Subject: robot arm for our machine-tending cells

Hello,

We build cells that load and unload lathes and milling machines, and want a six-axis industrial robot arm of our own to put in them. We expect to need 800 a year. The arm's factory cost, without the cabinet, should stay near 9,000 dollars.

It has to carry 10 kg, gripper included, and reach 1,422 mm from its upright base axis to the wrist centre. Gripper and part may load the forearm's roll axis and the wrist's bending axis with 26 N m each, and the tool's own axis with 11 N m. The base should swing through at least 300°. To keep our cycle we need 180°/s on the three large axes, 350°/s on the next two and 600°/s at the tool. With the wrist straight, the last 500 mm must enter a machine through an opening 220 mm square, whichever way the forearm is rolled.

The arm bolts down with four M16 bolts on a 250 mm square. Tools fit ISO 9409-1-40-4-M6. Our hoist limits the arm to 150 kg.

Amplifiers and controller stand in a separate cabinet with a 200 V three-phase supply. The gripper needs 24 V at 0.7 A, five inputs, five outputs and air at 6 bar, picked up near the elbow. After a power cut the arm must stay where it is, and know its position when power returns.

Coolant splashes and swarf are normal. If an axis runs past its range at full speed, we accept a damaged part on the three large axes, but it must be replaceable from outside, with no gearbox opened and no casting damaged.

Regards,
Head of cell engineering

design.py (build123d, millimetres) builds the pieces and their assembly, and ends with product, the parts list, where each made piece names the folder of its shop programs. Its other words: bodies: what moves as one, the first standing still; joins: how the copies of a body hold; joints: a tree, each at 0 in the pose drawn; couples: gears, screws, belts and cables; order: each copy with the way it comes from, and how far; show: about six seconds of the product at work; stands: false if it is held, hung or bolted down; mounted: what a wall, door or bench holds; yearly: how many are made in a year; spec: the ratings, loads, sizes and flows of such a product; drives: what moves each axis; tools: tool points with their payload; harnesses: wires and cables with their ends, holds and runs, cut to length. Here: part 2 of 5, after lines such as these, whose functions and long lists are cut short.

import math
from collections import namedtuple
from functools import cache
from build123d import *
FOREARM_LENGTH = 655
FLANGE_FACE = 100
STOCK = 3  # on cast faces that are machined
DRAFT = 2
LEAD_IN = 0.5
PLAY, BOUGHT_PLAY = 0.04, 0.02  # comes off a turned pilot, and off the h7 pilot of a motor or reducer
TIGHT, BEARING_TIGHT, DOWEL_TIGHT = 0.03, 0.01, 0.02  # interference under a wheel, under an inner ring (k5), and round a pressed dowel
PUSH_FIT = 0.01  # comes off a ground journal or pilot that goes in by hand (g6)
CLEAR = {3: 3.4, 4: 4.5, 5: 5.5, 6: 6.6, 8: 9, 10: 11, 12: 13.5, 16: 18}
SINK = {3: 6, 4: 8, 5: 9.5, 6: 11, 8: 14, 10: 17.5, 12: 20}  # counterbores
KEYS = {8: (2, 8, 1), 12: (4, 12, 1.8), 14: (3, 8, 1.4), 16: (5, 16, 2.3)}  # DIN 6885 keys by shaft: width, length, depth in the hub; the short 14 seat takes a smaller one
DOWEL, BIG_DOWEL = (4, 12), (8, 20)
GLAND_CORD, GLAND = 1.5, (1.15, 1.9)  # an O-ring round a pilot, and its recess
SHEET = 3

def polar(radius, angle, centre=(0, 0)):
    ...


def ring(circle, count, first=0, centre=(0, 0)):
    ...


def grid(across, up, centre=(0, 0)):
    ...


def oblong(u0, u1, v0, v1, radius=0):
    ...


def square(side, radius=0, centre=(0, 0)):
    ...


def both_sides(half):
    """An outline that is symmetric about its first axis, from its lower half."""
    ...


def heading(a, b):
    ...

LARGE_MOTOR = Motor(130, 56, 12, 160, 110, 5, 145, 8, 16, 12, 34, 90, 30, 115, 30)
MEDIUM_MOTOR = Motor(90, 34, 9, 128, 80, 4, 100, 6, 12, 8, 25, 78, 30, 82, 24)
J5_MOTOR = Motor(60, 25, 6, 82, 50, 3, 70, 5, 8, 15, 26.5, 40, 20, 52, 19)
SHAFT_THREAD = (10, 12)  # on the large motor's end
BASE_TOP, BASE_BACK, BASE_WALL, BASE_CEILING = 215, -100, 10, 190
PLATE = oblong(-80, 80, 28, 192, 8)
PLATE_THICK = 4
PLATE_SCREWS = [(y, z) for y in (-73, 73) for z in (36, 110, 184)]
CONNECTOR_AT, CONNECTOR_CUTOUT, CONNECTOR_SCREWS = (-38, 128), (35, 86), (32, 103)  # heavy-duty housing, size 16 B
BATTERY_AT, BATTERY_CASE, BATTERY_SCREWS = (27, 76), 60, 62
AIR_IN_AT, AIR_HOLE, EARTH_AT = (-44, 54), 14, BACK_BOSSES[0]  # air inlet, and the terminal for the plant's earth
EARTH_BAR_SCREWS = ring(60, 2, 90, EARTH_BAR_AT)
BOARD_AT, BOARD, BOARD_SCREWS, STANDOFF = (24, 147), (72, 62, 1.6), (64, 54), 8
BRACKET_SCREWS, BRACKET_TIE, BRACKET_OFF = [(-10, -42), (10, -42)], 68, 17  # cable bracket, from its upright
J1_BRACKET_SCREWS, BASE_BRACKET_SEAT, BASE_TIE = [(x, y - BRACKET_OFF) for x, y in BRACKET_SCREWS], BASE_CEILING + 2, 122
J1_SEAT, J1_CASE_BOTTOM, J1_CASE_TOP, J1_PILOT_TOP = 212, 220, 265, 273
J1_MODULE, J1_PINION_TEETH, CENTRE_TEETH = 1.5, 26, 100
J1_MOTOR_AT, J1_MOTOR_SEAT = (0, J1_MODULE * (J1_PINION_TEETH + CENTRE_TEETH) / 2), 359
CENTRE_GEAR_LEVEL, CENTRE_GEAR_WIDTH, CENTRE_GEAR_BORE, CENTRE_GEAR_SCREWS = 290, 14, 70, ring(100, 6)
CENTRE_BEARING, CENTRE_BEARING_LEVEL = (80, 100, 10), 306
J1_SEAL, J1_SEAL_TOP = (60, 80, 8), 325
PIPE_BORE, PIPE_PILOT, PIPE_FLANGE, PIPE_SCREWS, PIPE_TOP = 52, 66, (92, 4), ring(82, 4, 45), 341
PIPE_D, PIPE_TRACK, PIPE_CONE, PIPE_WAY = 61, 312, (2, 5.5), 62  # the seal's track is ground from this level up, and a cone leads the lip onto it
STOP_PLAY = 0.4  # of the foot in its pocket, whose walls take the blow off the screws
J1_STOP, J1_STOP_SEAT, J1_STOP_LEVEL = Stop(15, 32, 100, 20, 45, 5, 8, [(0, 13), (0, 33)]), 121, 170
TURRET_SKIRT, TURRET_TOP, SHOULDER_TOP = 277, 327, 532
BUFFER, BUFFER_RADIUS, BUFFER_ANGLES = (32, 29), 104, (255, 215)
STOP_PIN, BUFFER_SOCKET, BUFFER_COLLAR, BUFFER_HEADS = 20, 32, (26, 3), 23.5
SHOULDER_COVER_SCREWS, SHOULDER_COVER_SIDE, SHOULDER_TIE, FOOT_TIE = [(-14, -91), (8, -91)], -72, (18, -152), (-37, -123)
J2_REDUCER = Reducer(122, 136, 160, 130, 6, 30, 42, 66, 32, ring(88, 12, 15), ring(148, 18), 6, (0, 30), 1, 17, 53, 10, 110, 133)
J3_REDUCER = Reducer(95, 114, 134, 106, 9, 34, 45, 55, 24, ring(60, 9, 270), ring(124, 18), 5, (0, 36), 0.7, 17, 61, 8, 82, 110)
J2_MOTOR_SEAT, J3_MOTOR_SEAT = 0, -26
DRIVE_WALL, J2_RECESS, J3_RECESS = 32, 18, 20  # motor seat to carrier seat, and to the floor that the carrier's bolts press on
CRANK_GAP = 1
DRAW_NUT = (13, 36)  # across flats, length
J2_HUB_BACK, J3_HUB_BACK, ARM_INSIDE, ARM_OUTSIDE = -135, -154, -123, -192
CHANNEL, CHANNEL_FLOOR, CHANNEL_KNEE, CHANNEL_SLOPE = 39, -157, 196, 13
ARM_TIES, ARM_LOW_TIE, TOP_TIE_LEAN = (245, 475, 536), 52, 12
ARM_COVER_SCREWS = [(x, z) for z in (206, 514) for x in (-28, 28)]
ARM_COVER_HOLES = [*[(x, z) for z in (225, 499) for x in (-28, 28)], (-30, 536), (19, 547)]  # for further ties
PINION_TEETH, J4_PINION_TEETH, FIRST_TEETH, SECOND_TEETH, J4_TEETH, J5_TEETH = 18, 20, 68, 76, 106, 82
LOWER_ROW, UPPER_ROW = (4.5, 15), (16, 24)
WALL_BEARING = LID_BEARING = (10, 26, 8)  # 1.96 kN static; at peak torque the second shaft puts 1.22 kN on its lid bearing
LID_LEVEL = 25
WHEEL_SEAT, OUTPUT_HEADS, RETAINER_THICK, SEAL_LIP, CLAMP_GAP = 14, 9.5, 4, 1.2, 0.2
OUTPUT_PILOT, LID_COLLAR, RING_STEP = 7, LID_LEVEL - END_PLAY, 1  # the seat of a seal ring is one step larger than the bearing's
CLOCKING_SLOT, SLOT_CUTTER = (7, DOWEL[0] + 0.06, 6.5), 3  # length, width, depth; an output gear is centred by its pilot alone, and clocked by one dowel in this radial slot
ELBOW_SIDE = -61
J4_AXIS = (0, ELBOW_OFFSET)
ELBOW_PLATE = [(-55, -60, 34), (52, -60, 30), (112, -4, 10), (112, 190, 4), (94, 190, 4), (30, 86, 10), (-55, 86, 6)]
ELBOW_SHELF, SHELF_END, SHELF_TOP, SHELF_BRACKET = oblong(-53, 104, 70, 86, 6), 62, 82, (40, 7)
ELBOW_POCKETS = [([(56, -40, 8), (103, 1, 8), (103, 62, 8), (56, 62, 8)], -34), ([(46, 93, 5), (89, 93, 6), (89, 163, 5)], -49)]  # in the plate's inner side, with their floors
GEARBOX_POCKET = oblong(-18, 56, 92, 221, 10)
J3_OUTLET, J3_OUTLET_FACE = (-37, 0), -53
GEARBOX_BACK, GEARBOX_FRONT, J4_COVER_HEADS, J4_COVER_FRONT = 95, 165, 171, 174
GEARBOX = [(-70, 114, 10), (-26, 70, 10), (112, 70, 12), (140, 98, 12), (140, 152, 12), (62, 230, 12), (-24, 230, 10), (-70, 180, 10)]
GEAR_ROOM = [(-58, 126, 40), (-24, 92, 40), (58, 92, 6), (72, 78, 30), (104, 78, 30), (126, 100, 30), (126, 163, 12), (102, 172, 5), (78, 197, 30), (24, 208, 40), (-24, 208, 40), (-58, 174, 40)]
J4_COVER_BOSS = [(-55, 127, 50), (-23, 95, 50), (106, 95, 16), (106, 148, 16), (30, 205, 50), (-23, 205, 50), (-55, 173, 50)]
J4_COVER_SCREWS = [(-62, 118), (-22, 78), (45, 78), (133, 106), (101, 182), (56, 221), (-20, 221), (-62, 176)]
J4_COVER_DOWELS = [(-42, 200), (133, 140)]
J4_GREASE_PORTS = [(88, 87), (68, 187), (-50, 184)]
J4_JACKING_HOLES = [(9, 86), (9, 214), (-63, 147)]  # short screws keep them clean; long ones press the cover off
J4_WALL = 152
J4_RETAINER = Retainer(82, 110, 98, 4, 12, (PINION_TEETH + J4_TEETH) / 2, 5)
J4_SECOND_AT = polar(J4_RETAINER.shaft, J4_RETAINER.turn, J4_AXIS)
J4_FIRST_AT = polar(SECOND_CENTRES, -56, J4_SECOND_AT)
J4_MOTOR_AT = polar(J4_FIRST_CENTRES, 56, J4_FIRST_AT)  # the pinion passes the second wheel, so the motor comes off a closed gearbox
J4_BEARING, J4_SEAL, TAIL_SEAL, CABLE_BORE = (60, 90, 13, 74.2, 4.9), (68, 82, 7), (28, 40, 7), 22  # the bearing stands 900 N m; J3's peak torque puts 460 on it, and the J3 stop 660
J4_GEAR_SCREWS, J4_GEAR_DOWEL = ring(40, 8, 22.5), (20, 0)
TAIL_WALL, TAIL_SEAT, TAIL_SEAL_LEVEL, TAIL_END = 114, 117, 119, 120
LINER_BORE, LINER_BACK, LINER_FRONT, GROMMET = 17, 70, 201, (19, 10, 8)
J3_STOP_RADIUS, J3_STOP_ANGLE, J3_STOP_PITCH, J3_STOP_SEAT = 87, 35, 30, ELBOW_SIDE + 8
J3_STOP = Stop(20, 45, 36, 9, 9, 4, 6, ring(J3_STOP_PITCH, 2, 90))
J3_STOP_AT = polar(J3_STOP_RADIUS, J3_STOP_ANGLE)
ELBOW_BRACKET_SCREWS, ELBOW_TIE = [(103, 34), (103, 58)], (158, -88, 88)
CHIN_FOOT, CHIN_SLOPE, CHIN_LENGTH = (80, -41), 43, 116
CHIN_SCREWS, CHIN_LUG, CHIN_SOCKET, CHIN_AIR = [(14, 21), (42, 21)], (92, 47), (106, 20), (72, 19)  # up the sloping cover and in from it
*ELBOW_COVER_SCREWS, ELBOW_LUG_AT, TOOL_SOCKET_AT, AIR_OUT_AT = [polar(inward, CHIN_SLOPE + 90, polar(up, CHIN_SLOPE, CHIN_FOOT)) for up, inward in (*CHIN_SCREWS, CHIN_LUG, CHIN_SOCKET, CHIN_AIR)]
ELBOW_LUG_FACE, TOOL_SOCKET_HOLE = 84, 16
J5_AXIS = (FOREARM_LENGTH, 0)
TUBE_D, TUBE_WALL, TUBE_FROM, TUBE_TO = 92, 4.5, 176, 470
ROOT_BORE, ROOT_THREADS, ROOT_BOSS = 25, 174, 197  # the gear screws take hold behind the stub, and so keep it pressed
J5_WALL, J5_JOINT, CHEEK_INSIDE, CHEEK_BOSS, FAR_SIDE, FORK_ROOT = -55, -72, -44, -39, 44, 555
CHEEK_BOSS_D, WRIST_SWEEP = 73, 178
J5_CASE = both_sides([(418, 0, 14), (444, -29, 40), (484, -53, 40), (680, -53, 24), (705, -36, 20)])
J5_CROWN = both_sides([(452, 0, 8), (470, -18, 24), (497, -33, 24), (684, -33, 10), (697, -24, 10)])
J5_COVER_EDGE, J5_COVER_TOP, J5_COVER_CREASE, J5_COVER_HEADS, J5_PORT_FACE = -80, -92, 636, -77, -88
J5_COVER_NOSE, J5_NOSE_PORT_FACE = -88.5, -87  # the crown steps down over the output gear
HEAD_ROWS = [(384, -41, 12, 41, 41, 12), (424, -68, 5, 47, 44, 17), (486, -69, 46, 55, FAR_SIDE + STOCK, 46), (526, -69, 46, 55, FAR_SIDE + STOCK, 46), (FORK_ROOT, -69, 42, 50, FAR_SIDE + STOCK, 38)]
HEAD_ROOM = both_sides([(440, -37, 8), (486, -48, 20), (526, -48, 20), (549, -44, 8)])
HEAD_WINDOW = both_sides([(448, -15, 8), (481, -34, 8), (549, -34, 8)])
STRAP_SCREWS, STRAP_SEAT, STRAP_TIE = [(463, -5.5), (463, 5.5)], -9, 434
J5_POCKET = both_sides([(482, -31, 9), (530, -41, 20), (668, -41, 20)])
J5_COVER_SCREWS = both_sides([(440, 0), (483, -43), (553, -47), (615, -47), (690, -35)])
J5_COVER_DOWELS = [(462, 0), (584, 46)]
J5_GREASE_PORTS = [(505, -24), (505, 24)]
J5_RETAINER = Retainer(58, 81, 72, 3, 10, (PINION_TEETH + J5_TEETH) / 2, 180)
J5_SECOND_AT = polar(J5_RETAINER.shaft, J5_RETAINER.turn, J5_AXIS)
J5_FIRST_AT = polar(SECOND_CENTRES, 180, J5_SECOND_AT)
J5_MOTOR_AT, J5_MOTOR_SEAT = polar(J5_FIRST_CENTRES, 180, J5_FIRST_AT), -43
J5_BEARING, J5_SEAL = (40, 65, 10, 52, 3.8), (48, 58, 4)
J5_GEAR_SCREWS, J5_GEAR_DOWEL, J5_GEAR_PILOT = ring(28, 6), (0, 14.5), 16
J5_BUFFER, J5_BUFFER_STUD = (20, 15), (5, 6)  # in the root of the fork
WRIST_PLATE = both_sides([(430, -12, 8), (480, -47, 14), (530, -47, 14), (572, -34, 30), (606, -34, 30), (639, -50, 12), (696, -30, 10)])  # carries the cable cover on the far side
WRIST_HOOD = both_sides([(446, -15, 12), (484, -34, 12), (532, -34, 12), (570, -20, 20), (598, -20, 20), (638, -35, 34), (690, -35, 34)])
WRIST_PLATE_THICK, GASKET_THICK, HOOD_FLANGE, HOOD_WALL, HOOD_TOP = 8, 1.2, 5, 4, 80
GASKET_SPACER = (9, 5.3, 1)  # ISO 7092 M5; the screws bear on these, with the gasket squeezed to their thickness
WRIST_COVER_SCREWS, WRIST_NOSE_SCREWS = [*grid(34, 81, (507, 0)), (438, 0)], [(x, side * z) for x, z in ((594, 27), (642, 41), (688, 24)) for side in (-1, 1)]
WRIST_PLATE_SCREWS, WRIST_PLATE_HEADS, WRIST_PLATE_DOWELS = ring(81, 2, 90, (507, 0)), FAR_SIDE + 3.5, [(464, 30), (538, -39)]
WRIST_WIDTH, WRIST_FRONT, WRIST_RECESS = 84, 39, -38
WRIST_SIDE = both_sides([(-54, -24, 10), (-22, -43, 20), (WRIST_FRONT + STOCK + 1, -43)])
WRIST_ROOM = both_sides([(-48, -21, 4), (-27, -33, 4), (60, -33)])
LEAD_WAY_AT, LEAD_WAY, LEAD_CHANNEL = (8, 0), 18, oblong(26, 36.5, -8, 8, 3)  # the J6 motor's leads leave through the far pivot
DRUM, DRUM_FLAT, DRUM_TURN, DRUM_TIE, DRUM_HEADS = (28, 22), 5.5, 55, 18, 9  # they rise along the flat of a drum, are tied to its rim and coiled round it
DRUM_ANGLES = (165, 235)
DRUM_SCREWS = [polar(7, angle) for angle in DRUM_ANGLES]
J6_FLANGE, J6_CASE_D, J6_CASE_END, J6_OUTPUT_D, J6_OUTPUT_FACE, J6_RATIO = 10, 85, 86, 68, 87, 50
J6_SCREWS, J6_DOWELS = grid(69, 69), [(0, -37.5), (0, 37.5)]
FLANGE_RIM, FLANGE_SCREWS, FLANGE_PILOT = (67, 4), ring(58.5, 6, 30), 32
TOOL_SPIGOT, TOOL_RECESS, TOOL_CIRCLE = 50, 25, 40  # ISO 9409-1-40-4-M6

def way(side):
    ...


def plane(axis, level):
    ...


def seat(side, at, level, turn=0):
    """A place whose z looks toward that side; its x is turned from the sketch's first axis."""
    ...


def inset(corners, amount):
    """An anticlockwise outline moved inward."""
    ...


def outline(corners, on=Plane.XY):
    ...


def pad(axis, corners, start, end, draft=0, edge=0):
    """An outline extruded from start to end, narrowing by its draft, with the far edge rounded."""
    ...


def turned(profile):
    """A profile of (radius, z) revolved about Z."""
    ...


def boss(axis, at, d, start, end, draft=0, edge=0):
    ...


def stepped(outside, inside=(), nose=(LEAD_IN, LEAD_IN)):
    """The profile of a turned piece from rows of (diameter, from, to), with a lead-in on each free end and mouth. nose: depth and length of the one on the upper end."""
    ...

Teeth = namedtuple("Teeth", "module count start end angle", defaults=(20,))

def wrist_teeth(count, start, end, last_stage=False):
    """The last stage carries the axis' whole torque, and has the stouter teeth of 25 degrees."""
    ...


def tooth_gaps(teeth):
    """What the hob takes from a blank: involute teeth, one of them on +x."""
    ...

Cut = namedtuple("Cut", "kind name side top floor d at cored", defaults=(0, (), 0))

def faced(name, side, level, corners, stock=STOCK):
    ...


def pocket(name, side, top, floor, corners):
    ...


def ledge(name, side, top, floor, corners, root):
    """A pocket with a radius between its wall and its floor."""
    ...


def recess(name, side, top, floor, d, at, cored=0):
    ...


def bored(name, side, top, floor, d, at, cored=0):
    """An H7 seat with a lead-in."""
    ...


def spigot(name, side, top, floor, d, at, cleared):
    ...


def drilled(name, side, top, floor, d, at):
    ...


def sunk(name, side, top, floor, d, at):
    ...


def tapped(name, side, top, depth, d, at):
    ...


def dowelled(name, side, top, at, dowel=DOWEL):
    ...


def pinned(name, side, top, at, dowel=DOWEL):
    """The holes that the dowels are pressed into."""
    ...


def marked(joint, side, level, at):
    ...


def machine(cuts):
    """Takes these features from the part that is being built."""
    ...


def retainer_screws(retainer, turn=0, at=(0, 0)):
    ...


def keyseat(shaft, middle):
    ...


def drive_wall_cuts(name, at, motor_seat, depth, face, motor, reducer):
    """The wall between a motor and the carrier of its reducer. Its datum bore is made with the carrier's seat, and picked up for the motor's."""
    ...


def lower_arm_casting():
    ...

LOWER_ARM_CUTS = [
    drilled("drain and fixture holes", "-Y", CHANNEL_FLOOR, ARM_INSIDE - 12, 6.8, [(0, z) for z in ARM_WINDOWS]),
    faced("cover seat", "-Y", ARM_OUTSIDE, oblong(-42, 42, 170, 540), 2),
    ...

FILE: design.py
def make_lower_arm():
    with BuildPart() as arm:
        add(lower_arm_casting())
        machine(LOWER_ARM_CUTS)
    return arm.part


# ---- Elbow housing
def ball_seats(name, side, top, bearing, at):
    """Blind seats whose floor touches the outer ring only."""
    floor = top - way(side) * bearing[2]
    return [bored(f"{name} seats", side, top, floor, bearing[1], at), recess(f"{name} reliefs", side, floor, floor - way(side) * 0.6, bearing[1] - 3, at)]


@cache
def elbow_housing_casting():
    parting, floor = J3_MOTOR_SEAT + STOCK, J4_WALL - LID_LEVEL + 2
    with BuildPart() as elbow:
        add(pad("Y", ELBOW_PLATE, parting, ELBOW_SIDE - STOCK, DRAFT))
        add(pad("Y", ELBOW_SHELF, parting, SHELF_END, DRAFT, 2.5))
        add(pad("X", GEARBOX, GEARBOX_FRONT + STOCK, GEARBOX_BACK, 1, 5))
        add(pad("X", square(MEDIUM_MOTOR.side + 2, 10, J4_MOTOR_AT), GEARBOX_BACK - STOCK - 1, 117, DRAFT, 4))
        add(pad("Y", oblong(ELBOW_LUG_AT[0] - 11, ELBOW_LUG_AT[0] + 11, ELBOW_LUG_AT[1] - 10, 82, 8), ELBOW_LUG_FACE - 14, ELBOW_LUG_FACE - 2))
        add(boss("Y", ELBOW_LUG_AT, 16, ELBOW_LUG_FACE - 2, ELBOW_LUG_FACE + 2, DRAFT))
        add(pad("X", GEAR_ROOM, GEARBOX_FRONT + STOCK + 1, floor, 0, 3), mode=Mode.SUBTRACT)
        add(pad("X", GEARBOX_POCKET, GEARBOX_BACK - 1, TAIL_WALL, 3, 5), mode=Mode.SUBTRACT)
        add([pad("Y", corners, parting, depth, DRAFT, 3) for corners, depth in ELBOW_POCKETS], mode=Mode.SUBTRACT)
        add(boss("Y", (0, 0), MEDIUM_MOTOR.pilot - 2 * STOCK, parting + 1, parting - J3_RECESS, DRAFT, 3), mode=Mode.SUBTRACT)
        add(boss("Y", (0, 0), J3_REDUCER.bore + 8, parting, ELBOW_SIDE - 5, DRAFT), mode=Mode.SUBTRACT)
    return elbow.part


J4_MOTOR_SEAT = GEARBOX_BACK - 1
J3_STOP_SCREWS = ring(J3_STOP_PITCH, 2, J3_STOP_ANGLE + 90, J3_STOP_AT)
J3_STOP_POCKET = [(*polar(along, J3_STOP_ANGLE + 90, polar(out, J3_STOP_ANGLE, J3_STOP_AT)), 4.5) for out, along in grid(J3_STOP.thick + 9, J3_STOP.wide + STOP_PLAY)]
ELBOW_CUTS = [
    pocket("side face", "-Y", ELBOW_SIDE - 14, ELBOW_SIDE, [(-68, -72, 11), (124, -72, 11), (124, 100, 11), (-68, 100, 11)]),
    pocket("stop pocket", "-Y", ELBOW_SIDE, J3_STOP_SEAT, J3_STOP_POCKET),
    tapped("stop screws", "-Y", J3_STOP_SEAT, 12.5, J3_STOP.screw, J3_STOP_SCREWS),
    tapped("bracket and cover screws", "-Y", ELBOW_SIDE, 14, 6, ELBOW_BRACKET_SCREWS + ELBOW_COVER_SCREWS),
    marked("J3", "-Y", ELBOW_SIDE, (0, J3_REDUCER.body / 2 + 3)),
    pocket("J3 motor seat", "+Y", J3_MOTOR_SEAT + 4, J3_MOTOR_SEAT, square(MEDIUM_MOTOR.side + 4, 11)),
    *drive_wall_cuts("J3", (0, 0), J3_MOTOR_SEAT, J3_RECESS, ELBOW_SIDE, MEDIUM_MOTOR, J3_REDUCER),
    sunk("cover lug face", "+Y", ELBOW_LUG_FACE + 3, ELBOW_LUG_FACE, 20, [ELBOW_LUG_AT]),
    tapped("cover lug", "+Y", ELBOW_LUG_FACE, 17, 6, [ELBOW_LUG_AT]),
    faced("gearbox face", "+X", GEARBOX_FRONT, oblong(-72, 142, 68, 232)),
    recess("second wheel room", "+X", GEARBOX_FRONT, J4_WALL - LID_LEVEL, 83, [J4_SECOND_AT]),
    recess("bearing and seal faces", "+X", J4_WALL - LID_LEVEL + 3, J4_WALL - LID_LEVEL, 48, [J4_FIRST_AT, J4_AXIS]),
    *ball_seats("pinion shaft bearing", "+X", J4_WALL - LID_LEVEL, LID_BEARING, [J4_FIRST_AT, J4_SECOND_AT]),
    bored("tail seal seat", "+X", J4_WALL - LID_LEVEL, TAIL_SEAT, TAIL_SEAL[1], [J4_AXIS]),
    recess("liner seat", "+X", TAIL_SEAT, TAIL_WALL - 3, TAIL_SEAL[0] + 4, [J4_AXIS]),
    tapped("J4 cover screws", "+X", GEARBOX_FRONT, 13, 5, J4_COVER_SCREWS),
    pinned("J4 cover dowels", "+X", GEARBOX_FRONT, J4_COVER_DOWELS),
    sunk("grease way", "+X", GEARBOX_FRONT, GEARBOX_FRONT - 5, 8, J4_GREASE_PORTS[2:]),
    pocket("J4 motor seat", "-X", J4_MOTOR_SEAT - 4, J4_MOTOR_SEAT, square(MEDIUM_MOTOR.side + 6, 11, J4_MOTOR_AT)),
    bored("J4 motor pilot", "-X", J4_MOTOR_SEAT, J4_MOTOR_SEAT + 5, MEDIUM_MOTOR.pilot, [J4_MOTOR_AT]),
    tapped("J4 motor screws", "-X", J4_MOTOR_SEAT, 13, 6, ring(MEDIUM_MOTOR.circle, 4, 45, J4_MOTOR_AT)),
    sunk("J4 pinion way", "-X", J4_MOTOR_SEAT + 5, J4_WALL - LID_LEVEL + 4, 24, [J4_MOTOR_AT]),
    sunk("J3 outlet face", "-X", J3_OUTLET_FACE - 3, J3_OUTLET_FACE, 13, [J3_OUTLET]),
    tapped("J3 grease outlet", "-X", J3_OUTLET_FACE, 15.5, 6, [J3_OUTLET]),
    pocket("cable bracket seat", "+Z", SHELF_TOP + 4, SHELF_TOP, oblong(16, 64, -4, SHELF_END + 12, 11)),
    tapped("cable bracket screws", "+Z", SHELF_TOP, 13, 6, [(SHELF_BRACKET[0] + x, SHELF_BRACKET[1] - y) for x, y in BRACKET_SCREWS]),
]


def make_elbow_housing():
    with BuildPart() as elbow:
        add(elbow_housing_casting())
        machine(ELBOW_CUTS)
    return elbow.part


@cache
def j4_cover_casting():
    parting = GEARBOX_FRONT - STOCK
    with BuildPart() as cover:
        add(pad("X", GEARBOX, parting, J4_COVER_FRONT, DRAFT, 2))
        add(pad("X", inset(J4_COVER_BOSS, -2), parting, J4_WALL - STOCK, DRAFT))
        for end in (J4_WALL - 5, J4_COVER_FRONT + 1):
            add(boss("X", J4_AXIS, J4_SEAL[0] - 4, parting, end, -3), mode=Mode.SUBTRACT)
    return cover.part


def output_seat(side, wall, at, bearing, seal, lip, retainer):
    """Seats of a crossed roller bearing and its seal, and the screws of the retainer that presses its outer ring, which stands proud of the land round it."""
    land, shoulder, seal_floor = wall - way(side) * CLAMP_GAP, wall - way(side) * bearing[2], lip + way(side) * SEAL_LIP
    return [
        bored("output bearing seat", side, land, shoulder, bearing[1], [at], seal[0] - 6),
        bored("output seal seat", side, shoulder, seal_floor, seal[1], [at], seal[0] - 6),
        recess("seal lip", side, seal_floor, lip - way(side), seal[0] + 4, [at], seal[0] - 6),
        tapped("retainer screws", side, land, retainer.length - RETAINER_THICK + 1.1, retainer.screw, retainer_screws(retainer, retainer.turn, at)),
    ]


J4_LAND, J5_LAND = J4_WALL + CLAMP_GAP, J5_WALL + CLAMP_GAP
J4_COVER_CUTS = [
    faced("bearing boss", "-X", J4_LAND, oblong(-58, 109, 92, 208)),
    Cut("island", "joint face", "-X", J4_WALL, GEARBOX_FRONT, 48, J4_COVER_BOSS),
    *output_seat("-X", J4_WALL, J4_AXIS, J4_BEARING, J4_SEAL, J4_COVER_FRONT, J4_RETAINER),
    *ball_seats("pinion shaft bearing", "-X", J4_LAND, WALL_BEARING, [J4_FIRST_AT, J4_SECOND_AT]),
    Cut("ream", "dowel holes", "-X", GEARBOX_FRONT, J4_COVER_FRONT + 1, DOWEL[0], J4_COVER_DOWELS),
    drilled("screw holes", "-X", GEARBOX_FRONT, J4_COVER_FRONT + 1, CLEAR[5], J4_COVER_SCREWS),
    tapped("grease ports", "-X", GEARBOX_FRONT, 11, 6, J4_GREASE_PORTS),
    tapped("jacking holes", "-X", GEARBOX_FRONT, 11, 5, J4_JACKING_HOLES),
    sunk("spot faces", "+X", J4_COVER_FRONT, J4_COVER_HEADS, SINK[5], J4_COVER_SCREWS),
    sunk("grease port faces", "+X", J4_COVER_FRONT, J4_COVER_HEADS, 12, J4_GREASE_PORTS),
    sunk("jacking hole faces", "+X", J4_COVER_FRONT, J4_COVER_FRONT - 2, SINK[5], J4_JACKING_HOLES),
    marked("J4", "+X", J4_COVER_FRONT, polar(TUBE_D / 2 + 3, 90, J4_AXIS)),
]


def make_j4_cover():
    with BuildPart() as cover:
        add(j4_cover_casting())
        machine(J4_COVER_CUTS)
    return cover.part


# ---- Forearm
def head_section(x, near, near_flat, half, far, far_flat):
    lean = half - 1.2
    shoulder_near, shoulder_far = min(near + lean - near_flat, -16), max(far - lean + far_flat, 16)
    return outline(both_sides([(near, -near_flat, 6), (shoulder_near, -lean, 10), (0, -half), (shoulder_far, -lean, 10), (far, -far_flat, 6)]), plane("X", x))


@cache
def forearm_casting():
    with BuildPart() as forearm:
        loft([head_section(*row) for row in HEAD_ROWS], ruled=True)
        root = (J4_BEARING[0] + RING_STEP) / 2 + STOCK
        add(seat("+X", (0, 0), 0, 90) * turned([(0, J4_WALL - STOCK), (root, J4_WALL - STOCK), (root, TUBE_FROM - STOCK - 1, 3), (TUBE_D / 2, TUBE_FROM - STOCK, 2), (TUBE_D / 2, TUBE_TO), (0, TUBE_TO)]))
        add(pad("Y", inset(J5_CASE, -1), CHEEK_INSIDE + 2, J5_JOINT - STOCK, DRAFT))
        add(boss("Y", J5_AXIS, CHEEK_BOSS_D + 4, CHEEK_INSIDE, CHEEK_BOSS + 2, 5, 1))
        # cored: the tube, the motor room and its window
        bore = TUBE_D / 2 - TUBE_WALL
        add(seat("+X", (0, 0), 0, 90) * turned([(0, 140), (ROOT_BORE / 2, 140), (ROOT_BORE / 2, ROOT_BOSS, 3), (26, ROOT_BOSS, 3), (31, 186, 4), (bore, 186, 6), (bore, 410, 20), (35, 450), (0, 450)]), mode=Mode.SUBTRACT)
        with BuildPart(mode=Mode.SUBTRACT) as room:
            add(pad("Y", HEAD_ROOM, J5_MOTOR_SEAT + STOCK, 26))
            fillet(room.faces().filter_by(Axis.Y).edges(), 5)
        add(pad("Y", HEAD_WINDOW, 10, FAR_SIDE + 10), mode=Mode.SUBTRACT)
        add(pad("Y", oblong(454, 472, -13, 13, 8), J5_MOTOR_SEAT, STRAP_SEAT + 2, DRAFT))
        add(boss("Y", WRIST_COVER_SCREWS[-1], 16, FAR_SIDE - 4, 25, DRAFT, 3))
        add(pad("Y", inset(J5_POCKET, STOCK), J5_JOINT - 4, J5_WALL - STOCK, DRAFT, 3), mode=Mode.SUBTRACT)
    return forearm.part

FOREARM_CUTS = [
    pocket("cable side", "+Y", FAR_SIDE + STOCK + 1, FAR_SIDE, oblong(426, FORK_ROOT + 12, -56, 56, 11)),
    tapped("cable cover screws", "+Y", FAR_SIDE, 13, 5, WRIST_COVER_SCREWS),
    tapped("wrist plate screws", "+Y", FAR_SIDE, 10, 4, WRIST_PLATE_SCREWS),
    pinned("wrist plate dowels", "+Y", FAR_SIDE, WRIST_PLATE_DOWELS),
    pocket("J5 motor seat", "+Y", J5_MOTOR_SEAT + 8, J5_MOTOR_SEAT, square(J5_MOTOR.side + 5, 11, J5_MOTOR_AT)),
    bored("J5 motor pilot", "+Y", J5_MOTOR_SEAT, J5_MOTOR_SEAT - 4, J5_MOTOR.pilot, [J5_MOTOR_AT]),
    faced("seal boss", "+Y", CHEEK_BOSS, square(CHEEK_BOSS_D + 6, 0, J5_AXIS), 2),
    spigot("inside of the cheek", "+Y", CHEEK_BOSS, CHEEK_INSIDE, CHEEK_BOSS_D, [J5_AXIS], WRIST_SWEEP),
    pocket("cable strap seat", "+Y", STRAP_SEAT + 3, STRAP_SEAT, oblong(451, 478, -15.5, 15.5, 11)),
    faced("gear side", "-Y", J5_JOINT, oblong(416, 708, -56, 56)),
    pocket("gear room", "-Y", J5_JOINT, J5_LAND, J5_POCKET),
    recess("output gear room", "-Y", J5_JOINT, J5_LAND, J5_TEETH + 6, [J5_AXIS]),
    *[cut._replace(cored=0) for cut in output_seat("-Y", J5_WALL, J5_AXIS, J5_BEARING, J5_SEAL, CHEEK_BOSS, J5_RETAINER)],
    *ball_seats("pinion shaft bearing", "-Y", J5_LAND, WALL_BEARING, [J5_FIRST_AT, J5_SECOND_AT]),
    recess("J5 pinion way", "-Y", J5_LAND, J5_MOTOR_SEAT - 3, 23, [J5_MOTOR_AT]),
    tapped("J5 cover screws", "-Y", J5_JOINT, 13, 5, J5_COVER_SCREWS),
    pinned("J5 cover dowels", "-Y", J5_JOINT, J5_COVER_DOWELS),
    tapped("cable strap screws", "+Y", STRAP_SEAT, 10, 5, STRAP_SCREWS),
]
ROOT_END, ROOT_STEP = J4_WALL + CLAMP_GAP, J4_WALL + J4_BEARING[2]
FOREARM_ROOT = [
    faced("root", "-X", ROOT_END, square(80), 4),
    spigot("bearing seat", "-X", ROOT_END, ROOT_STEP, J4_BEARING[0], [(0, 0)], TUBE_D),
    spigot("seal ring seat", "-X", ROOT_STEP, TUBE_FROM, J4_BEARING[0] + RING_STEP + TIGHT, [(0, 0)], TUBE_D + 4),
    bored("O-ring gland", "-X", ROOT_END, ROOT_END + GLAND[1], TAIL_SEAL[0] + 2 * GLAND[0], [(0, 0)], ROOT_BORE),
    bored("gear pilot", "-X", ROOT_END, ROOT_END + OUTPUT_PILOT + 1, TAIL_SEAL[0], [(0, 0)], ROOT_BORE),
]
FOREARM_HOLES = [
    drilled("gear screw holes", "-X", ROOT_END, ROOT_THREADS, CLEAR[5], J4_GEAR_SCREWS),
    tapped("gear screws", "-X", ROOT_THREADS, 15.5, 5, J4_GEAR_SCREWS),
    pinned("gear dowel", "-X", ROOT_END, [J4_GEAR_DOWEL]),
    tapped("J5 motor screws", "+Y", J5_MOTOR_SEAT, 7.3, 5, ring(J5_MOTOR.circle, 4, 45, J5_MOTOR_AT)),  # blind, as the grease lies behind them
    tapped("J5 buffer", "+X", FORK_ROOT, 8, J5_BUFFER_STUD[0], [(0, 0)]),
    marked("J4", "+Z", TUBE_D / 2, (TUBE_FROM + 4, 0)),
    marked("J5", "+Z", -J5_CASE[2][1] + 1, (FOREARM_LENGTH, CHEEK_INSIDE - 3)),
]


def make_forearm():
    with BuildPart() as forearm:
        add(forearm_casting())
        machine(FOREARM_CUTS + FOREARM_ROOT + FOREARM_HOLES)
    return forearm.part


@cache
def j5_cover_casting():
    with BuildPart() as cover:
        levels = ((inset(J5_CASE, -0.1), J5_JOINT + STOCK), (inset(J5_CASE, 0.3), J5_COVER_EDGE), (J5_CROWN, J5_COVER_TOP))
        loft([outline(corners, plane("Y", y)) for corners, y in levels], ruled=True)
        add(pad("Z", [(J5_COVER_CREASE - 6, J5_COVER_TOP - 1), (720, J5_COVER_TOP - 1), (720, J5_COVER_NOSE), (J5_COVER_CREASE + 2, J5_COVER_NOSE, 3)], -60, 60), mode=Mode.SUBTRACT)
    return cover.part


J5_COVER_CUTS = [
    faced("joint face", "+Y", J5_JOINT, oblong(416, 708, -56, 56)),
    pocket("grease room", "+Y", J5_JOINT, J5_WALL - LID_LEVEL, J5_POCKET),
    *ball_seats("pinion shaft bearing", "+Y", J5_WALL - LID_LEVEL, LID_BEARING, [J5_FIRST_AT, J5_SECOND_AT]),
    Cut("ream", "dowel holes", "+Y", J5_JOINT, J5_JOINT - 6.5, DOWEL[0], J5_COVER_DOWELS),
    drilled("screw holes", "+Y", J5_JOINT, J5_COVER_TOP, CLEAR[5], J5_COVER_SCREWS),
    sunk("screw counterbores", "-Y", J5_COVER_TOP, J5_COVER_HEADS, SINK[5], J5_COVER_SCREWS),
    *[cut for face, at in ((J5_PORT_FACE, J5_GREASE_PORTS), (J5_NOSE_PORT_FACE, [J5_AXIS]))
      for cut in (sunk("grease port faces", "-Y", J5_COVER_TOP, face, 14, at), tapped("grease ports", "-Y", face, 11, 6, at))],
]


def make_j5_cover():
    with BuildPart() as cover:
        add(j5_cover_casting())
        machine(J5_COVER_CUTS)
    return cover.part


# ---- Wrist
@cache
def wrist_housing_casting():
    with BuildPart() as wrist:
        for hand in (-1, 1):
            add(pad("Y", WRIST_SIDE, 0, hand * WRIST_WIDTH / 2, 1.2))
        fillet([e for e in wrist.faces().filter_by(Axis.Y).edges() if e.center().X < WRIST_FRONT], 8)
        add(boss("Y", (0, 0), J5_SEAL[0], -WRIST_WIDTH / 2, J5_WALL - STOCK, DRAFT))
        add(boss("Y", (0, 0), J5_SEAL[0] + STOCK, WRIST_WIDTH / 2, FAR_SIDE + WRIST_PLATE_THICK + STOCK, DRAFT))
        with BuildPart(mode=Mode.SUBTRACT) as room:
            add(pad("Y", WRIST_ROOM, -32, 33))
            add(pad("X", square(68, 10), -60, 70), mode=Mode.INTERSECT)
            add(pad("X", LEAD_CHANNEL, LEAD_WAY_AT[0], 60))
    return wrist.part


TRUNNION_END, PIVOT_END = J5_WALL + CLAMP_GAP, FAR_SIDE + WRIST_PLATE_THICK
TRUNNION_STEP, WRIST_RING_SEAT = J5_WALL + J5_BEARING[2], J5_BEARING[0] + RING_STEP + 2 * TIGHT
WRIST_RING_WIDTH = WRIST_RECESS - TRUNNION_STEP
WRIST_CUTS = [
    faced("reducer face", "+X", WRIST_FRONT, square(88), STOCK + 1),
    tapped("reducer screws", "+X", WRIST_FRONT, 12, 5, J6_SCREWS),
    pinned("reducer dowels", "+X", WRIST_FRONT, J6_DOWELS),
    faced("trunnion end", "-Y", TRUNNION_END, square(56), 4),
    spigot("trunnion", "-Y", TRUNNION_END, WRIST_RECESS, WRIST_RING_SEAT, [(0, 0)], 76),
    tapped("gear screws", "-Y", TRUNNION_END, 17, 5, J5_GEAR_SCREWS),
    pinned("gear dowel", "-Y", TRUNNION_END, [J5_GEAR_DOWEL]),
    faced("pivot end", "+Y", PIVOT_END, square(56)),
    spigot("pivot", "+Y", PIVOT_END, PIVOT_END - WRIST_RING_WIDTH, WRIST_RING_SEAT, [(0, 0)], 72),
    spigot("foot of the pivot", "+Y", PIVOT_END - WRIST_RING_WIDTH, WRIST_WIDTH / 2 - 1, J5_SEAL[0] - 1, [(0, 0)], 72),
    bored("lead way", "+Y", PIVOT_END, 32, LEAD_WAY, [LEAD_WAY_AT]),
    tapped("drum screws", "+Y", PIVOT_END, 8.5, 3, DRUM_SCREWS),
]
WRIST_JOURNAL = [spigot("bearing seat", "-Y", TRUNNION_END, TRUNNION_STEP + LEAD_IN, J5_BEARING[0], [(0, 0)], J5_SEAL[0]), bored("gear pilot", "-Y", TRUNNION_END, TRUNNION_END + OUTPUT_PILOT + 1, J5_GEAR_PILOT, [(0, 0)])]
WRIST_MARK = [marked("J5", "+Z", -WRIST_SIDE[1][1] - 0.5, (0, -31))]


def make_wrist_housing():
    with BuildPart() as wrist:
        add(wrist_housing_casting())
        machine(WRIST_CUTS + WRIST_JOURNAL + WRIST_MARK)
    return wrist.part


HOOD_SEAT = PIVOT_END + GASKET_SPACER[2]


@cache
def wrist_cable_cover_casting():
    with BuildPart() as hood:
        add(pad("Y", WRIST_PLATE, HOOD_SEAT - 2, HOOD_SEAT + HOOD_FLANGE + 2, DRAFT, 1.5))
        add(pad("Y", WRIST_HOOD, HOOD_SEAT + HOOD_FLANGE + 2, HOOD_TOP, 3, 6))
        add(pad("Y", inset(WRIST_HOOD, HOOD_WALL - 0.5), HOOD_SEAT - 3, HOOD_TOP - HOOD_WALL, 3, 3), mode=Mode.SUBTRACT)
    return hood.part


WRIST_CABLE_COVER_CUTS = [
    faced("gasket face", "-Y", HOOD_SEAT, oblong(428, 698, -52, 52), 2),
    drilled("screw holes", "-Y", HOOD_SEAT, HOOD_SEAT + HOOD_FLANGE + 3, CLEAR[5], WRIST_COVER_SCREWS + WRIST_NOSE_SCREWS),
    sunk("spot faces", "+Y", HOOD_SEAT + HOOD_FLANGE + 2, HOOD_SEAT + HOOD_FLANGE, SINK[5], WRIST_COVER_SCREWS + WRIST_NOSE_SCREWS),
]


def make_wrist_cable_cover():
    with BuildPart() as hood:
        add(wrist_cable_cover_casting())
        machine(WRIST_CABLE_COVER_CUTS)
    return hood.part


# ---- Turned pieces and gears, about Z. outside and inside: rows of (diameter, from, to); keyway: (shaft, from, to)
Round = namedtuple("Round", "outside inside teeth keyway cuts nose", defaults=((), None, None, (), (LEAD_IN, LEAD_IN)))


def turned_piece(sizes):
    with BuildPart() as piece:
        add(Rot(0, 0, 180) * turned(stepped(sizes.outside, sizes.inside, sizes.nose)))
        if sizes.teeth:
            add(tooth_gaps(sizes.teeth), mode=Mode.SUBTRACT)
        if sizes.keyway:
            shaft, start, end = sizes.keyway
            width, _, depth = KEYS[shaft]
            add(pad("Z", oblong(0, shaft / 2 + depth, -width / 2, width / 2), start, end), mode=Mode.SUBTRACT)
        machine(sizes.cuts)
    return piece.part


def tips(teeth):
    return (teeth.module * (teeth.count + 2), teeth.start, teeth.end)


def sunk_screw_holes(top, heads, bottom, at):
    return [drilled("screw holes", "+Z", top, bottom - 1, CLEAR[5], at), sunk("counterbores", "+Z", top, heads, SINK[5], at)]


def sleeve_gear(motor, stem, teeth, bore_end, bolt):
    """A gear that is keyed on a motor's shaft and drawn against its shoulder by an axial bolt. The blind keyway runs out into a cross hole."""
    relief = drilled("keyway relief", "+X", stem[0][0] / 2, motor.shaft / 4, KEYS[motor.shaft][0] + 1, [(0, motor.end)])
    return Round([*stem, tips(teeth)], [(motor.shaft, motor.shoulder, bore_end), (CLEAR[bolt], bore_end, teeth.end)], teeth, (motor.shaft, motor.shoulder, motor.end), [relief])


def input_teeth(reducer):
    start = DRIVE_WALL + reducer.length + CRANK_GAP
    return Teeth(reducer.module, reducer.input_teeth, start - 1, start + reducer.face + 1)


def output_gear(count, pilot, bearing, screws, dowel, tail=(), inside=(), **more):
    teeth, (length, width, depth), outward = wrist_teeth(count, *LOWER_ROW, last_stage=True), CLOCKING_SLOT, heading((0, 0), dowel)
    slot = [(*polar(across, outward + 90, polar(out, outward, dowel)), width / 2) for out, across in grid(length, width)]
    cuts = [*sunk_screw_holes(teeth.end, OUTPUT_HEADS, 0, screws), Cut("slot", "clocking slot", "-Z", 0, depth, SLOT_CUTTER, slot)]
    return Round([(pilot - PUSH_FIT, -OUTPUT_PILOT, 0), (bearing[0] + 10, 0, teeth.start), tips(teeth), *tail], inside, teeth, cuts=cuts, **more)


def pinion_shaft(middle, teeth, key):
    wall_journal, lid_journal = (WALL_BEARING[0] - PUSH_FIT, 0.5 - WALL_BEARING[2], -CLAMP_GAP), (LID_BEARING[0] + BEARING_TIGHT, LID_COLLAR, LID_COLLAR + LID_BEARING[2])
    return Round([wall_journal, *middle, (12.5, UPPER_ROW[1], LID_COLLAR), lid_journal], teeth=teeth, cuts=[keyseat(WHEEL_SEAT, key)])


def wheel(teeth, hole, circle):
    """Pressed and keyed onto its pinion shaft."""
    return plain_gear(teeth, WHEEL_SEAT, [sunk("lightening holes", "+Z", teeth.end, teeth.start - 0.5, hole, ring(circle, 6, 30))])


def plain_gear(teeth, bore, cuts=()):
    hub = (bore, teeth.start, teeth.end)
    return Round([tips(teeth)], [hub], teeth, hub, cuts)


# Their bores and journals are ground in a pitch-line chuck, true to the quenched teeth
PIPE_FOOT = J1_SEAT - PIPE_FLANGE[1]
CABLE_PIPE = Round([(PIPE_FLANGE[0], PIPE_FOOT, J1_SEAT), (PIPE_PILOT - PUSH_FIT, J1_SEAT, J1_SEAT + 6), (PIPE_D, J1_SEAT + 6, PIPE_TRACK), (J1_SEAL[0], PIPE_TRACK, PIPE_TOP)], [(PIPE_BORE, PIPE_FOOT, PIPE_TOP)],
                   cuts=[drilled("screw holes", "-Z", PIPE_FOOT, J1_SEAT + 1, CLEAR[4], PIPE_SCREWS)], nose=PIPE_CONE)
CENTRE_RIM = Teeth(J1_MODULE, CENTRE_TEETH, 0, CENTRE_GEAR_WIDTH)
CENTRE_HUB, CENTRE_HEADS = CENTRE_BEARING_LEVEL - CENTRE_GEAR_LEVEL, 8
CENTRE_GEAR = Round([tips(CENTRE_RIM), (86, CENTRE_RIM.end, CENTRE_HUB), (CENTRE_BEARING[0] + BEARING_TIGHT, CENTRE_HUB, CENTRE_HUB + 10)], [(CENTRE_GEAR_BORE, 0, CENTRE_HUB + 10)], CENTRE_RIM,
                    cuts=sunk_screw_holes(CENTRE_RIM.end, CENTRE_HEADS, 0, CENTRE_GEAR_SCREWS))
J1_PINION_RIM = Teeth(J1_MODULE, J1_PINION_TEETH, J1_MOTOR_SEAT - CENTRE_GEAR_LEVEL - CENTRE_GEAR_WIDTH - 1, J1_MOTOR_SEAT - CENTRE_GEAR_LEVEL + 1)
J1_NUT_SEAT = LARGE_MOTOR.end + 1
J1_PINION_BORE = (LARGE_MOTOR.shaft, LARGE_MOTOR.shoulder, J1_NUT_SEAT)
J1_PINION = Round([(34, LARGE_MOTOR.shoulder, J1_PINION_RIM.start), tips(J1_PINION_RIM)], [J1_PINION_BORE, (26, J1_NUT_SEAT, J1_PINION_RIM.end)], J1_PINION_RIM, J1_PINION_BORE)
J2_INPUT_GEAR = sleeve_gear(LARGE_MOTOR, [(28, LARGE_MOTOR.shoulder, 82), (14, 82, input_teeth(J2_REDUCER).start)], input_teeth(J2_REDUCER), LARGE_MOTOR.end + DRAW_NUT[1] + 1, 5)
J3_INPUT_GEAR = sleeve_gear(MEDIUM_MOTOR, [(20, MEDIUM_MOTOR.shoulder, 34), (14, 34, 74), (10, 74, input_teeth(J3_REDUCER).start)], input_teeth(J3_REDUCER), MEDIUM_MOTOR.end + 4, 4)
J4_PINION_RIM = wrist_teeth(J4_PINION_TEETH, J4_WALL - J4_MOTOR_SEAT - LOWER_ROW[1], J4_WALL - J4_MOTOR_SEAT - LOWER_ROW[0])
J4_PINION = sleeve_gear(MEDIUM_MOTOR, [(20, MEDIUM_MOTOR.shoulder, 32), (15, 32, J4_PINION_RIM.start)], J4_PINION_RIM, MEDIUM_MOTOR.end + 4, 4)
SMALL_HUB_END = J5_MOTOR.end + 0.5
END_WASHER = (12, 3.2, 2)  # outside, bore, thickness; it bears on the hub outside the chamfer of its bore
J5_PINION_RIM = wrist_teeth(PINION_TEETH, J5_MOTOR.shoulder, SMALL_HUB_END)
J5_PINION = plain_gear(J5_PINION_RIM, J5_MOTOR.shaft)
FIRST_PINION, SECOND_PINION = wrist_teeth(PINION_TEETH, LOWER_ROW[1], UPPER_ROW[1]), wrist_teeth(PINION_TEETH, LOWER_ROW[0], UPPER_ROW[0], last_stage=True)
WHEEL_KEYS = (10, 20.3)  # their middles on the first and the second shaft
FIRST_SHAFT = pinion_shaft([(WHEEL_SEAT - 0.5, -CLAMP_GAP, 4), (WHEEL_SEAT + TIGHT, 4, FIRST_PINION.start), tips(FIRST_PINION)], FIRST_PINION, WHEEL_KEYS[0])
SECOND_SHAFT = pinion_shaft([(WHEEL_SEAT - 0.5, -CLAMP_GAP, SECOND_PINION.start), tips(SECOND_PINION), (WHEEL_SEAT + TIGHT, *UPPER_ROW)], SECOND_PINION, WHEEL_KEYS[1])
FIRST_WHEEL = wheel(wrist_teeth(FIRST_TEETH, LOWER_ROW[0] + 0.5, LOWER_ROW[1]), 14, 42)
SECOND_WHEEL = wheel(wrist_teeth(SECOND_TEETH, *UPPER_ROW), 17, 47)
J4_GEAR = output_gear(J4_TEETH, TAIL_SEAL[0], J4_BEARING, J4_GEAR_SCREWS, J4_GEAR_DOWEL, [(TAIL_SEAL[0], LOWER_ROW[1], J4_WALL - TAIL_END)], [(CABLE_BORE, -OUTPUT_PILOT, J4_WALL - TAIL_END)], nose=(1.1, 2.5))
J5_GEAR = output_gear(J5_TEETH, J5_GEAR_PILOT, J5_BEARING, J5_GEAR_SCREWS, J5_GEAR_DOWEL)
# The lip seals of the wrist run on hardened and ground rings
J4_SEAL_RING, J5_SEAL_RING = [Round([(seal[0], 0, width)], [(bearing[0] + RING_STEP, 0, width)]) for seal, bearing, width in ((J4_SEAL, J4_BEARING, TUBE_FROM - ROOT_STEP), (J5_SEAL, J5_BEARING, WRIST_RING_WIDTH))]
# The liner stands still in the turning bore of J4, with its collar caught behind the tail seal
CABLE_LINER = Round([(GROMMET[0] + 5, LINER_BACK, TAIL_WALL), (TAIL_SEAL[0] + 4 + 0.1, TAIL_WALL, TAIL_SEAT), (TAIL_SEAL[1] - 0.5, TAIL_SEAT, TAIL_SEAL_LEVEL), (CABLE_BORE - 1.5, TAIL_SEAL_LEVEL, LINER_FRONT)],
                    [(GROMMET[0], LINER_BACK, LINER_BACK + GROMMET[2]), (LINER_BORE, LINER_BACK + GROMMET[2], LINER_FRONT)])
BUFFER_END = BUFFER[1] + BUFFER_COLLAR[1]
J2_STOP_PIN = Round([(STOP_PIN - PLAY, -BUFFER_SOCKET, BUFFER[1]), (BUFFER_COLLAR[0], BUFFER[1], BUFFER_END)], [(CLEAR[8], -BUFFER_SOCKET, BUFFER_HEADS), (SINK[8], BUFFER_HEADS, BUFFER_END)])
FLANGE_THICK = FLANGE_FACE - J6_OUTPUT_FACE
TOOL_FLANGE = Round([(FLANGE_PILOT - PLAY, -3, 0), (FLANGE_RIM[0], 0, FLANGE_RIM[1]), (TOOL_SPIGOT, FLANGE_RIM[1], FLANGE_THICK)], [(16, -3, FLANGE_THICK - 6), (TOOL_RECESS, FLANGE_THICK - 6, FLANGE_THICK)],
                    cuts=[drilled("screw holes", "+Z", FLANGE_RIM[1], -1, CLEAR[4], FLANGE_SCREWS), tapped("tool screws", "+Z", FLANGE_THICK, FLANGE_THICK + 2, 6, ring(TOOL_CIRCLE, 4, 45)),
                          dowelled("tool dowel", "+Z", FLANGE_THICK, [(0, TOOL_CIRCLE / 2)], (6, 12)), marked("J6", "+Z", FLANGE_RIM[1], (2.5 - FLANGE_RIM[0] / 2, 0))])


def make_cable_pipe():
    return turned_piece(CABLE_PIPE)


def make_centre_gear():
    return turned_piece(CENTRE_GEAR)


def make_j1_pinion():
    return turned_piece(J1_PINION)


def make_j2_input_gear():
    return turned_piece(J2_INPUT_GEAR)


def make_j3_input_gear():
    return turned_piece(J3_INPUT_GEAR)


def make_j4_pinion():
    return turned_piece(J4_PINION)


def make_j5_pinion():
    return turned_piece(J5_PINION)


def make_first_pinion_shaft():
    return turned_piece(FIRST_SHAFT)


def make_second_pinion_shaft():
    return turned_piece(SECOND_SHAFT)


def make_first_wheel():
    return turned_piece(FIRST_WHEEL)


def make_second_wheel():
    return turned_piece(SECOND_WHEEL)


def make_j4_output_gear():
    return turned_piece(J4_GEAR)


def make_j5_output_gear():
    return turned_piece(J5_GEAR)


def make_j4_seal_ring():
    return turned_piece(J4_SEAL_RING)


def make_j5_seal_ring():
    return turned_piece(J5_SEAL_RING)


def make_cable_liner():
    return turned_piece(CABLE_LINER)


def make_tool_flange():
    return turned_piece(TOOL_FLANGE)


def hexagon(flats):
    return ring(flats / math.cos(math.radians(30)), 6)


DRAW_NUT_CUTS = [tapped("motor shaft thread", "-Z", 0, 14.5, SHAFT_THREAD[0], [(0, 0)]), tapped("draw bolt thread", "+Z", DRAW_NUT[1], 15, 5, [(0, 0)])]


def make_draw_nut():
    with BuildPart() as nut:
        add(pad("Z", hexagon(DRAW_NUT[0]), 0, DRAW_NUT[1]))
        machine(DRAW_NUT_CUTS)
    return nut.part


def make_cable_drum():
    top = PIVOT_END + DRUM[1]
    with BuildPart() as drum:
        add(boss("Y", (0, 0), DRUM[0], PIVOT_END, top, 4))
        add(seat("+Y", (0, 0), PIVOT_END, DRUM_TURN) * pad("Z", oblong(DRUM_FLAT, DRUM[0], -DRUM[0], DRUM[0]), 0, DRUM[1]), mode=Mode.SUBTRACT)
        fillet(drum.edges(Select.LAST).filter_by_position(Axis.Y, PIVOT_END + 1, top - 1), 5)
        machine([sunk("screw holes", "+Y", top, PIVOT_END, CLEAR[3], DRUM_SCREWS), sunk("counterbores", "+Y", top, PIVOT_END + DRUM_HEADS, SINK[3], DRUM_SCREWS)])
        # the tie goes through this window and up the counterbore
        add(seat("+Y", (0, 0), PIVOT_END, DRUM_ANGLES[0]) * pad("X", grid(3.5, 2, (0, DRUM_TIE - 4)), 7, DRUM[0]), mode=Mode.SUBTRACT)
    return drum.part


# ---- Stops
J3_STOP_CUTS = [*[ledge("screw ledge", "+Z", J3_STOP.high, J3_STOP.foot, oblong(-22, 22, *span, 11), J3_STOP.root) for span in ((-36, -J3_STOP.post / 2), (J3_STOP.post / 2, 36))],
                drilled("screw holes", "-Z", 0, J3_STOP.foot + 1, CLEAR[J3_STOP.screw], J3_STOP.screws)]
J1_STOP_HALF = [(J1_STOP.wide / 2, 0, 7), (J1_STOP.wide / 2, J1_STOP.foot, 1), (J1_STOP.post / 2, J1_STOP.foot, J1_STOP.root), (J1_STOP.post / 2, J1_STOP.high, 2)]


def make_j1_stop():  # stands fast and ends J1 at 171 degrees each way
    return sheet_piece(J1_STOP_PLATE)


def make_j2_stop_pin():
    return turned_piece(J2_STOP_PIN)


def make_j3_stop():
    with BuildPart() as block:
        add(pad("Z", grid(J3_STOP.thick, J3_STOP.wide), 0, J3_STOP.high))
        machine(J3_STOP_CUTS)
    return block.part


# ---- Sheet pieces. A flange leaves the edge a to b on its right; its outline is (out from the bend, along the edge).
Sheet = namedtuple("Sheet", "thick on corners holes windows flanges cuts", defaults=((), (), (), ()))
Flange = namedtuple("Flange", "a b angle corners holes windows", defaults=((), ()))
BEND_RADIUS = SHEET
SETBACK = BEND_RADIUS + SHEET


def blank(part, thick):
    with BuildPart() as plate:
        with BuildSketch():
            add(outline(part.corners))
            for d, places in part.holes:
                with Locations(*places):
                    Circle(d / 2, mode=Mode.SUBTRACT)
            for window in part.windows:
                add(outline(window), mode=Mode.SUBTRACT)
        extrude(amount=thick, dir=(0, 0, 1))
    return plate.part


def sheet_piece(sheet):
    with BuildPart() as piece:
        add(sheet.on.location * blank(sheet, sheet.thick))
        for flange in sheet.flanges:
            edge = sheet.on.location * Pos(*flange.a) * Rot(0, 0, heading(flange.a, flange.b) - 90)
            hinge = Axis((0, 0, sheet.thick + BEND_RADIUS), (0, -1, 0)) if flange.angle > 0 else Axis((0, 0, -BEND_RADIUS), (0, 1, 0))
            section = outline(oblong(0, math.dist(flange.a, flange.b), 0, sheet.thick), Plane.YZ)
            add(edge * revolve(section, hinge, abs(flange.angle), mode=Mode.PRIVATE))
            add(edge * blank(flange, sheet.thick).rotate(hinge, abs(flange.angle)))
        machine(sheet.cuts)
    return piece.part


def tie_slots(at, across, pitch=20):
    """Two slots for a cable tie, apart in that direction."""
    return [[(u, v, 1) for u, v in grid(*((3, 6) if across < 45 else (6, 3)), centre)] for centre in ring(pitch, 2, across, at)]


def chin(up, inward, radius=0, far=False):
    """A place on a side flange of the elbow cover."""
    return (inward - SETBACK, CHIN_LENGTH - 2 - up if far else up, radius)


CONNECTOR_PLATE = Sheet(
    PLATE_THICK, plane("X", BASE_BACK - PLATE_THICK), PLATE, [(CLEAR[5], PLATE_SCREWS), (AIR_HOLE + 0.3, [AIR_IN_AT])],
    [[(y, z, 2) for y, z in grid(*CONNECTOR_CUTOUT, CONNECTOR_AT)], square(BATTERY_CASE + 1, 16, BATTERY_AT)],
    cuts=[tapped("connector, battery case and earth screws", "+X", BASE_BACK, 6, 4, [*grid(*CONNECTOR_SCREWS, CONNECTOR_AT), *grid(BATTERY_SCREWS, BATTERY_SCREWS, BATTERY_AT), *EARTH_BAR_SCREWS]),
          tapped("board standoffs", "+X", BASE_BACK, 6, 3, grid(*BOARD_SCREWS, BOARD_AT))])
CABLE_BRACKET, BASE_BRACKET = [Sheet(
    SHEET, Plane.XY, [(-18, -51, 4), (18, -51, 4), (18, -SETBACK), (-18, -SETBACK)], [(CLEAR[6], BRACKET_SCREWS)],
    flanges=[Flange((18, -SETBACK), (-18, -SETBACK), 90, [(0, 0), (tie + 12, 0, 6), (tie + 12, 36, 6), (0, 36)], windows=[slot for across in (0, 90) for slot in tie_slots((tie - SETBACK, 18), across, 16)])])
    for tie in (BRACKET_TIE, BASE_TIE)]
SHOULDER_COVER_SPAN, SHOULDER_COVER_TOP = (-62, 18), 470
SHOULDER_FOOT = [(SHOULDER_COVER_SIDE - SETBACK - y, x - SHOULDER_COVER_SPAN[0]) for x, y in (*SHOULDER_COVER_SCREWS, SHOULDER_TIE, FOOT_TIE)]
SHOULDER_COVER = Sheet(
    SHEET, plane("Y", SHOULDER_COVER_SIDE), oblong(*SHOULDER_COVER_SPAN, TURRET_TOP + SETBACK, SHOULDER_COVER_TOP),
    flanges=[Flange(*[(x, TURRET_TOP + SETBACK) for x in SHOULDER_COVER_SPAN], 90, [(0, 0), (24, 0, 6), (96, 56, 8), (96, 92, 8), (50, 92, 8), (24, 80, 8), (0, 80)], [(CLEAR[6], SHOULDER_FOOT[:2])],
                    [*tie_slots(SHOULDER_FOOT[2], 0), tie_slots(SHOULDER_FOOT[3], 135)[0]]),
             Flange(*[(x, SHOULDER_COVER_TOP) for x in SHOULDER_COVER_SPAN[::-1]], -50, [(0, 0), (36, 0, 6), (36, 64, 6), (14, 80, 6), (0, 80)])])

ARM_COVER = Sheet(
    SHEET, plane("Y", ARM_OUTSIDE), [(-36, CHANNEL_KNEE), (36, CHANNEL_KNEE), (36, 526, 10), (20, 556, 4), (-42, 544, 4), (-36, 522, 10)], [(CLEAR[6], ARM_COVER_SCREWS), (4, ARM_COVER_HOLES)],
    [slot for z, lean in zip(ARM_TIES, (0, 0, TOP_TIE_LEAN)) for slot in tie_slots((0, z), lean, 28)],
    [Flange((-36, CHANNEL_KNEE), (36, CHANNEL_KNEE), -CHANNEL_SLOPE, [(0, 0), (44, 0, 10), (66, 8, 4), (66, 64, 4), (44, 72, 10), (0, 72)], windows=[slot for out in (13, 38, ARM_LOW_TIE) for slot in tie_slots((out, 36), 90, 36)])])
ELBOW_BEND = ELBOW_TIE[0] - BEND_RADIUS
ELBOW_BRACKET = Sheet(
    SHEET, plane("Y", ELBOW_SIDE), [(96, 26, 3), (ELBOW_BEND, 26), (ELBOW_BEND, 52), (124, 52, 6), (112, 66, 4), (96, 66, 3)], [(CLEAR[6], ELBOW_BRACKET_SCREWS)],
    flanges=[Flange((ELBOW_BEND, 26), (ELBOW_BEND, 52), 90, [(0, 0), (16, 0, 4), (32, 44, 8), (32, 78, 4), (8, 78, 4), (8, 26, 2), (0, 26)], windows=tie_slots((ELBOW_SIDE - SETBACK - ELBOW_TIE[1], ELBOW_TIE[2] - 26), 90))])
CHIN_NEAR, CHIN_FAR = ELBOW_SIDE + BEND_RADIUS, ELBOW_LUG_FACE - BEND_RADIUS
ELBOW_COVER = Sheet(
    SHEET, Plane(Pos(CHIN_FOOT[0], 0, CHIN_FOOT[1]) * Rot(0, -CHIN_SLOPE, 0)), oblong(0, CHIN_LENGTH, CHIN_NEAR, CHIN_FAR),
    flanges=[Flange((CHIN_LENGTH, CHIN_NEAR + 10), (CHIN_LENGTH, CHIN_FAR - 1), 90 - CHIN_SLOPE, [(0, 0), (24, 0, 3), (24, CHIN_FAR - CHIN_NEAR - 11, 3), (0, CHIN_FAR - CHIN_NEAR - 11)]),
             Flange((0, CHIN_NEAR), (52, CHIN_NEAR), 90, [chin(0, SETBACK), chin(0, 30, 5), chin(52, 30, 5), chin(52, SETBACK)], [(CLEAR[6], [chin(*at)[:2] for at in CHIN_SCREWS])]),
             Flange((CHIN_LENGTH - 2, CHIN_FAR), (40, CHIN_FAR), 90, [chin(*at, far=True) for at in ((114, SETBACK), (114, 10), (125, 23, 3), (93, 58, 5), (78, 58, 8), (40, 16, 5), (40, SETBACK))],
                    [(d, [chin(*at, far=True)[:2]]) for d, at in ((CLEAR[6], CHIN_LUG), (TOOL_SOCKET_HOLE + 0.3, CHIN_SOCKET), (AIR_HOLE + 0.3, CHIN_AIR))])])
CABLE_STRAP = Sheet(SHEET, plane("Y", STRAP_SEAT + SHEET), oblong(STRAP_TIE - 8, 471, -12, 12, 4), [(CLEAR[5], STRAP_SCREWS)], tie_slots((STRAP_TIE, 0), 90, 13))
WRIST_WINDOW = both_sides([(450, -13, 8), (485, -30, 8), (538, -30, 12)])
PIVOT_SEAL_LEVEL = FAR_SIDE + 2
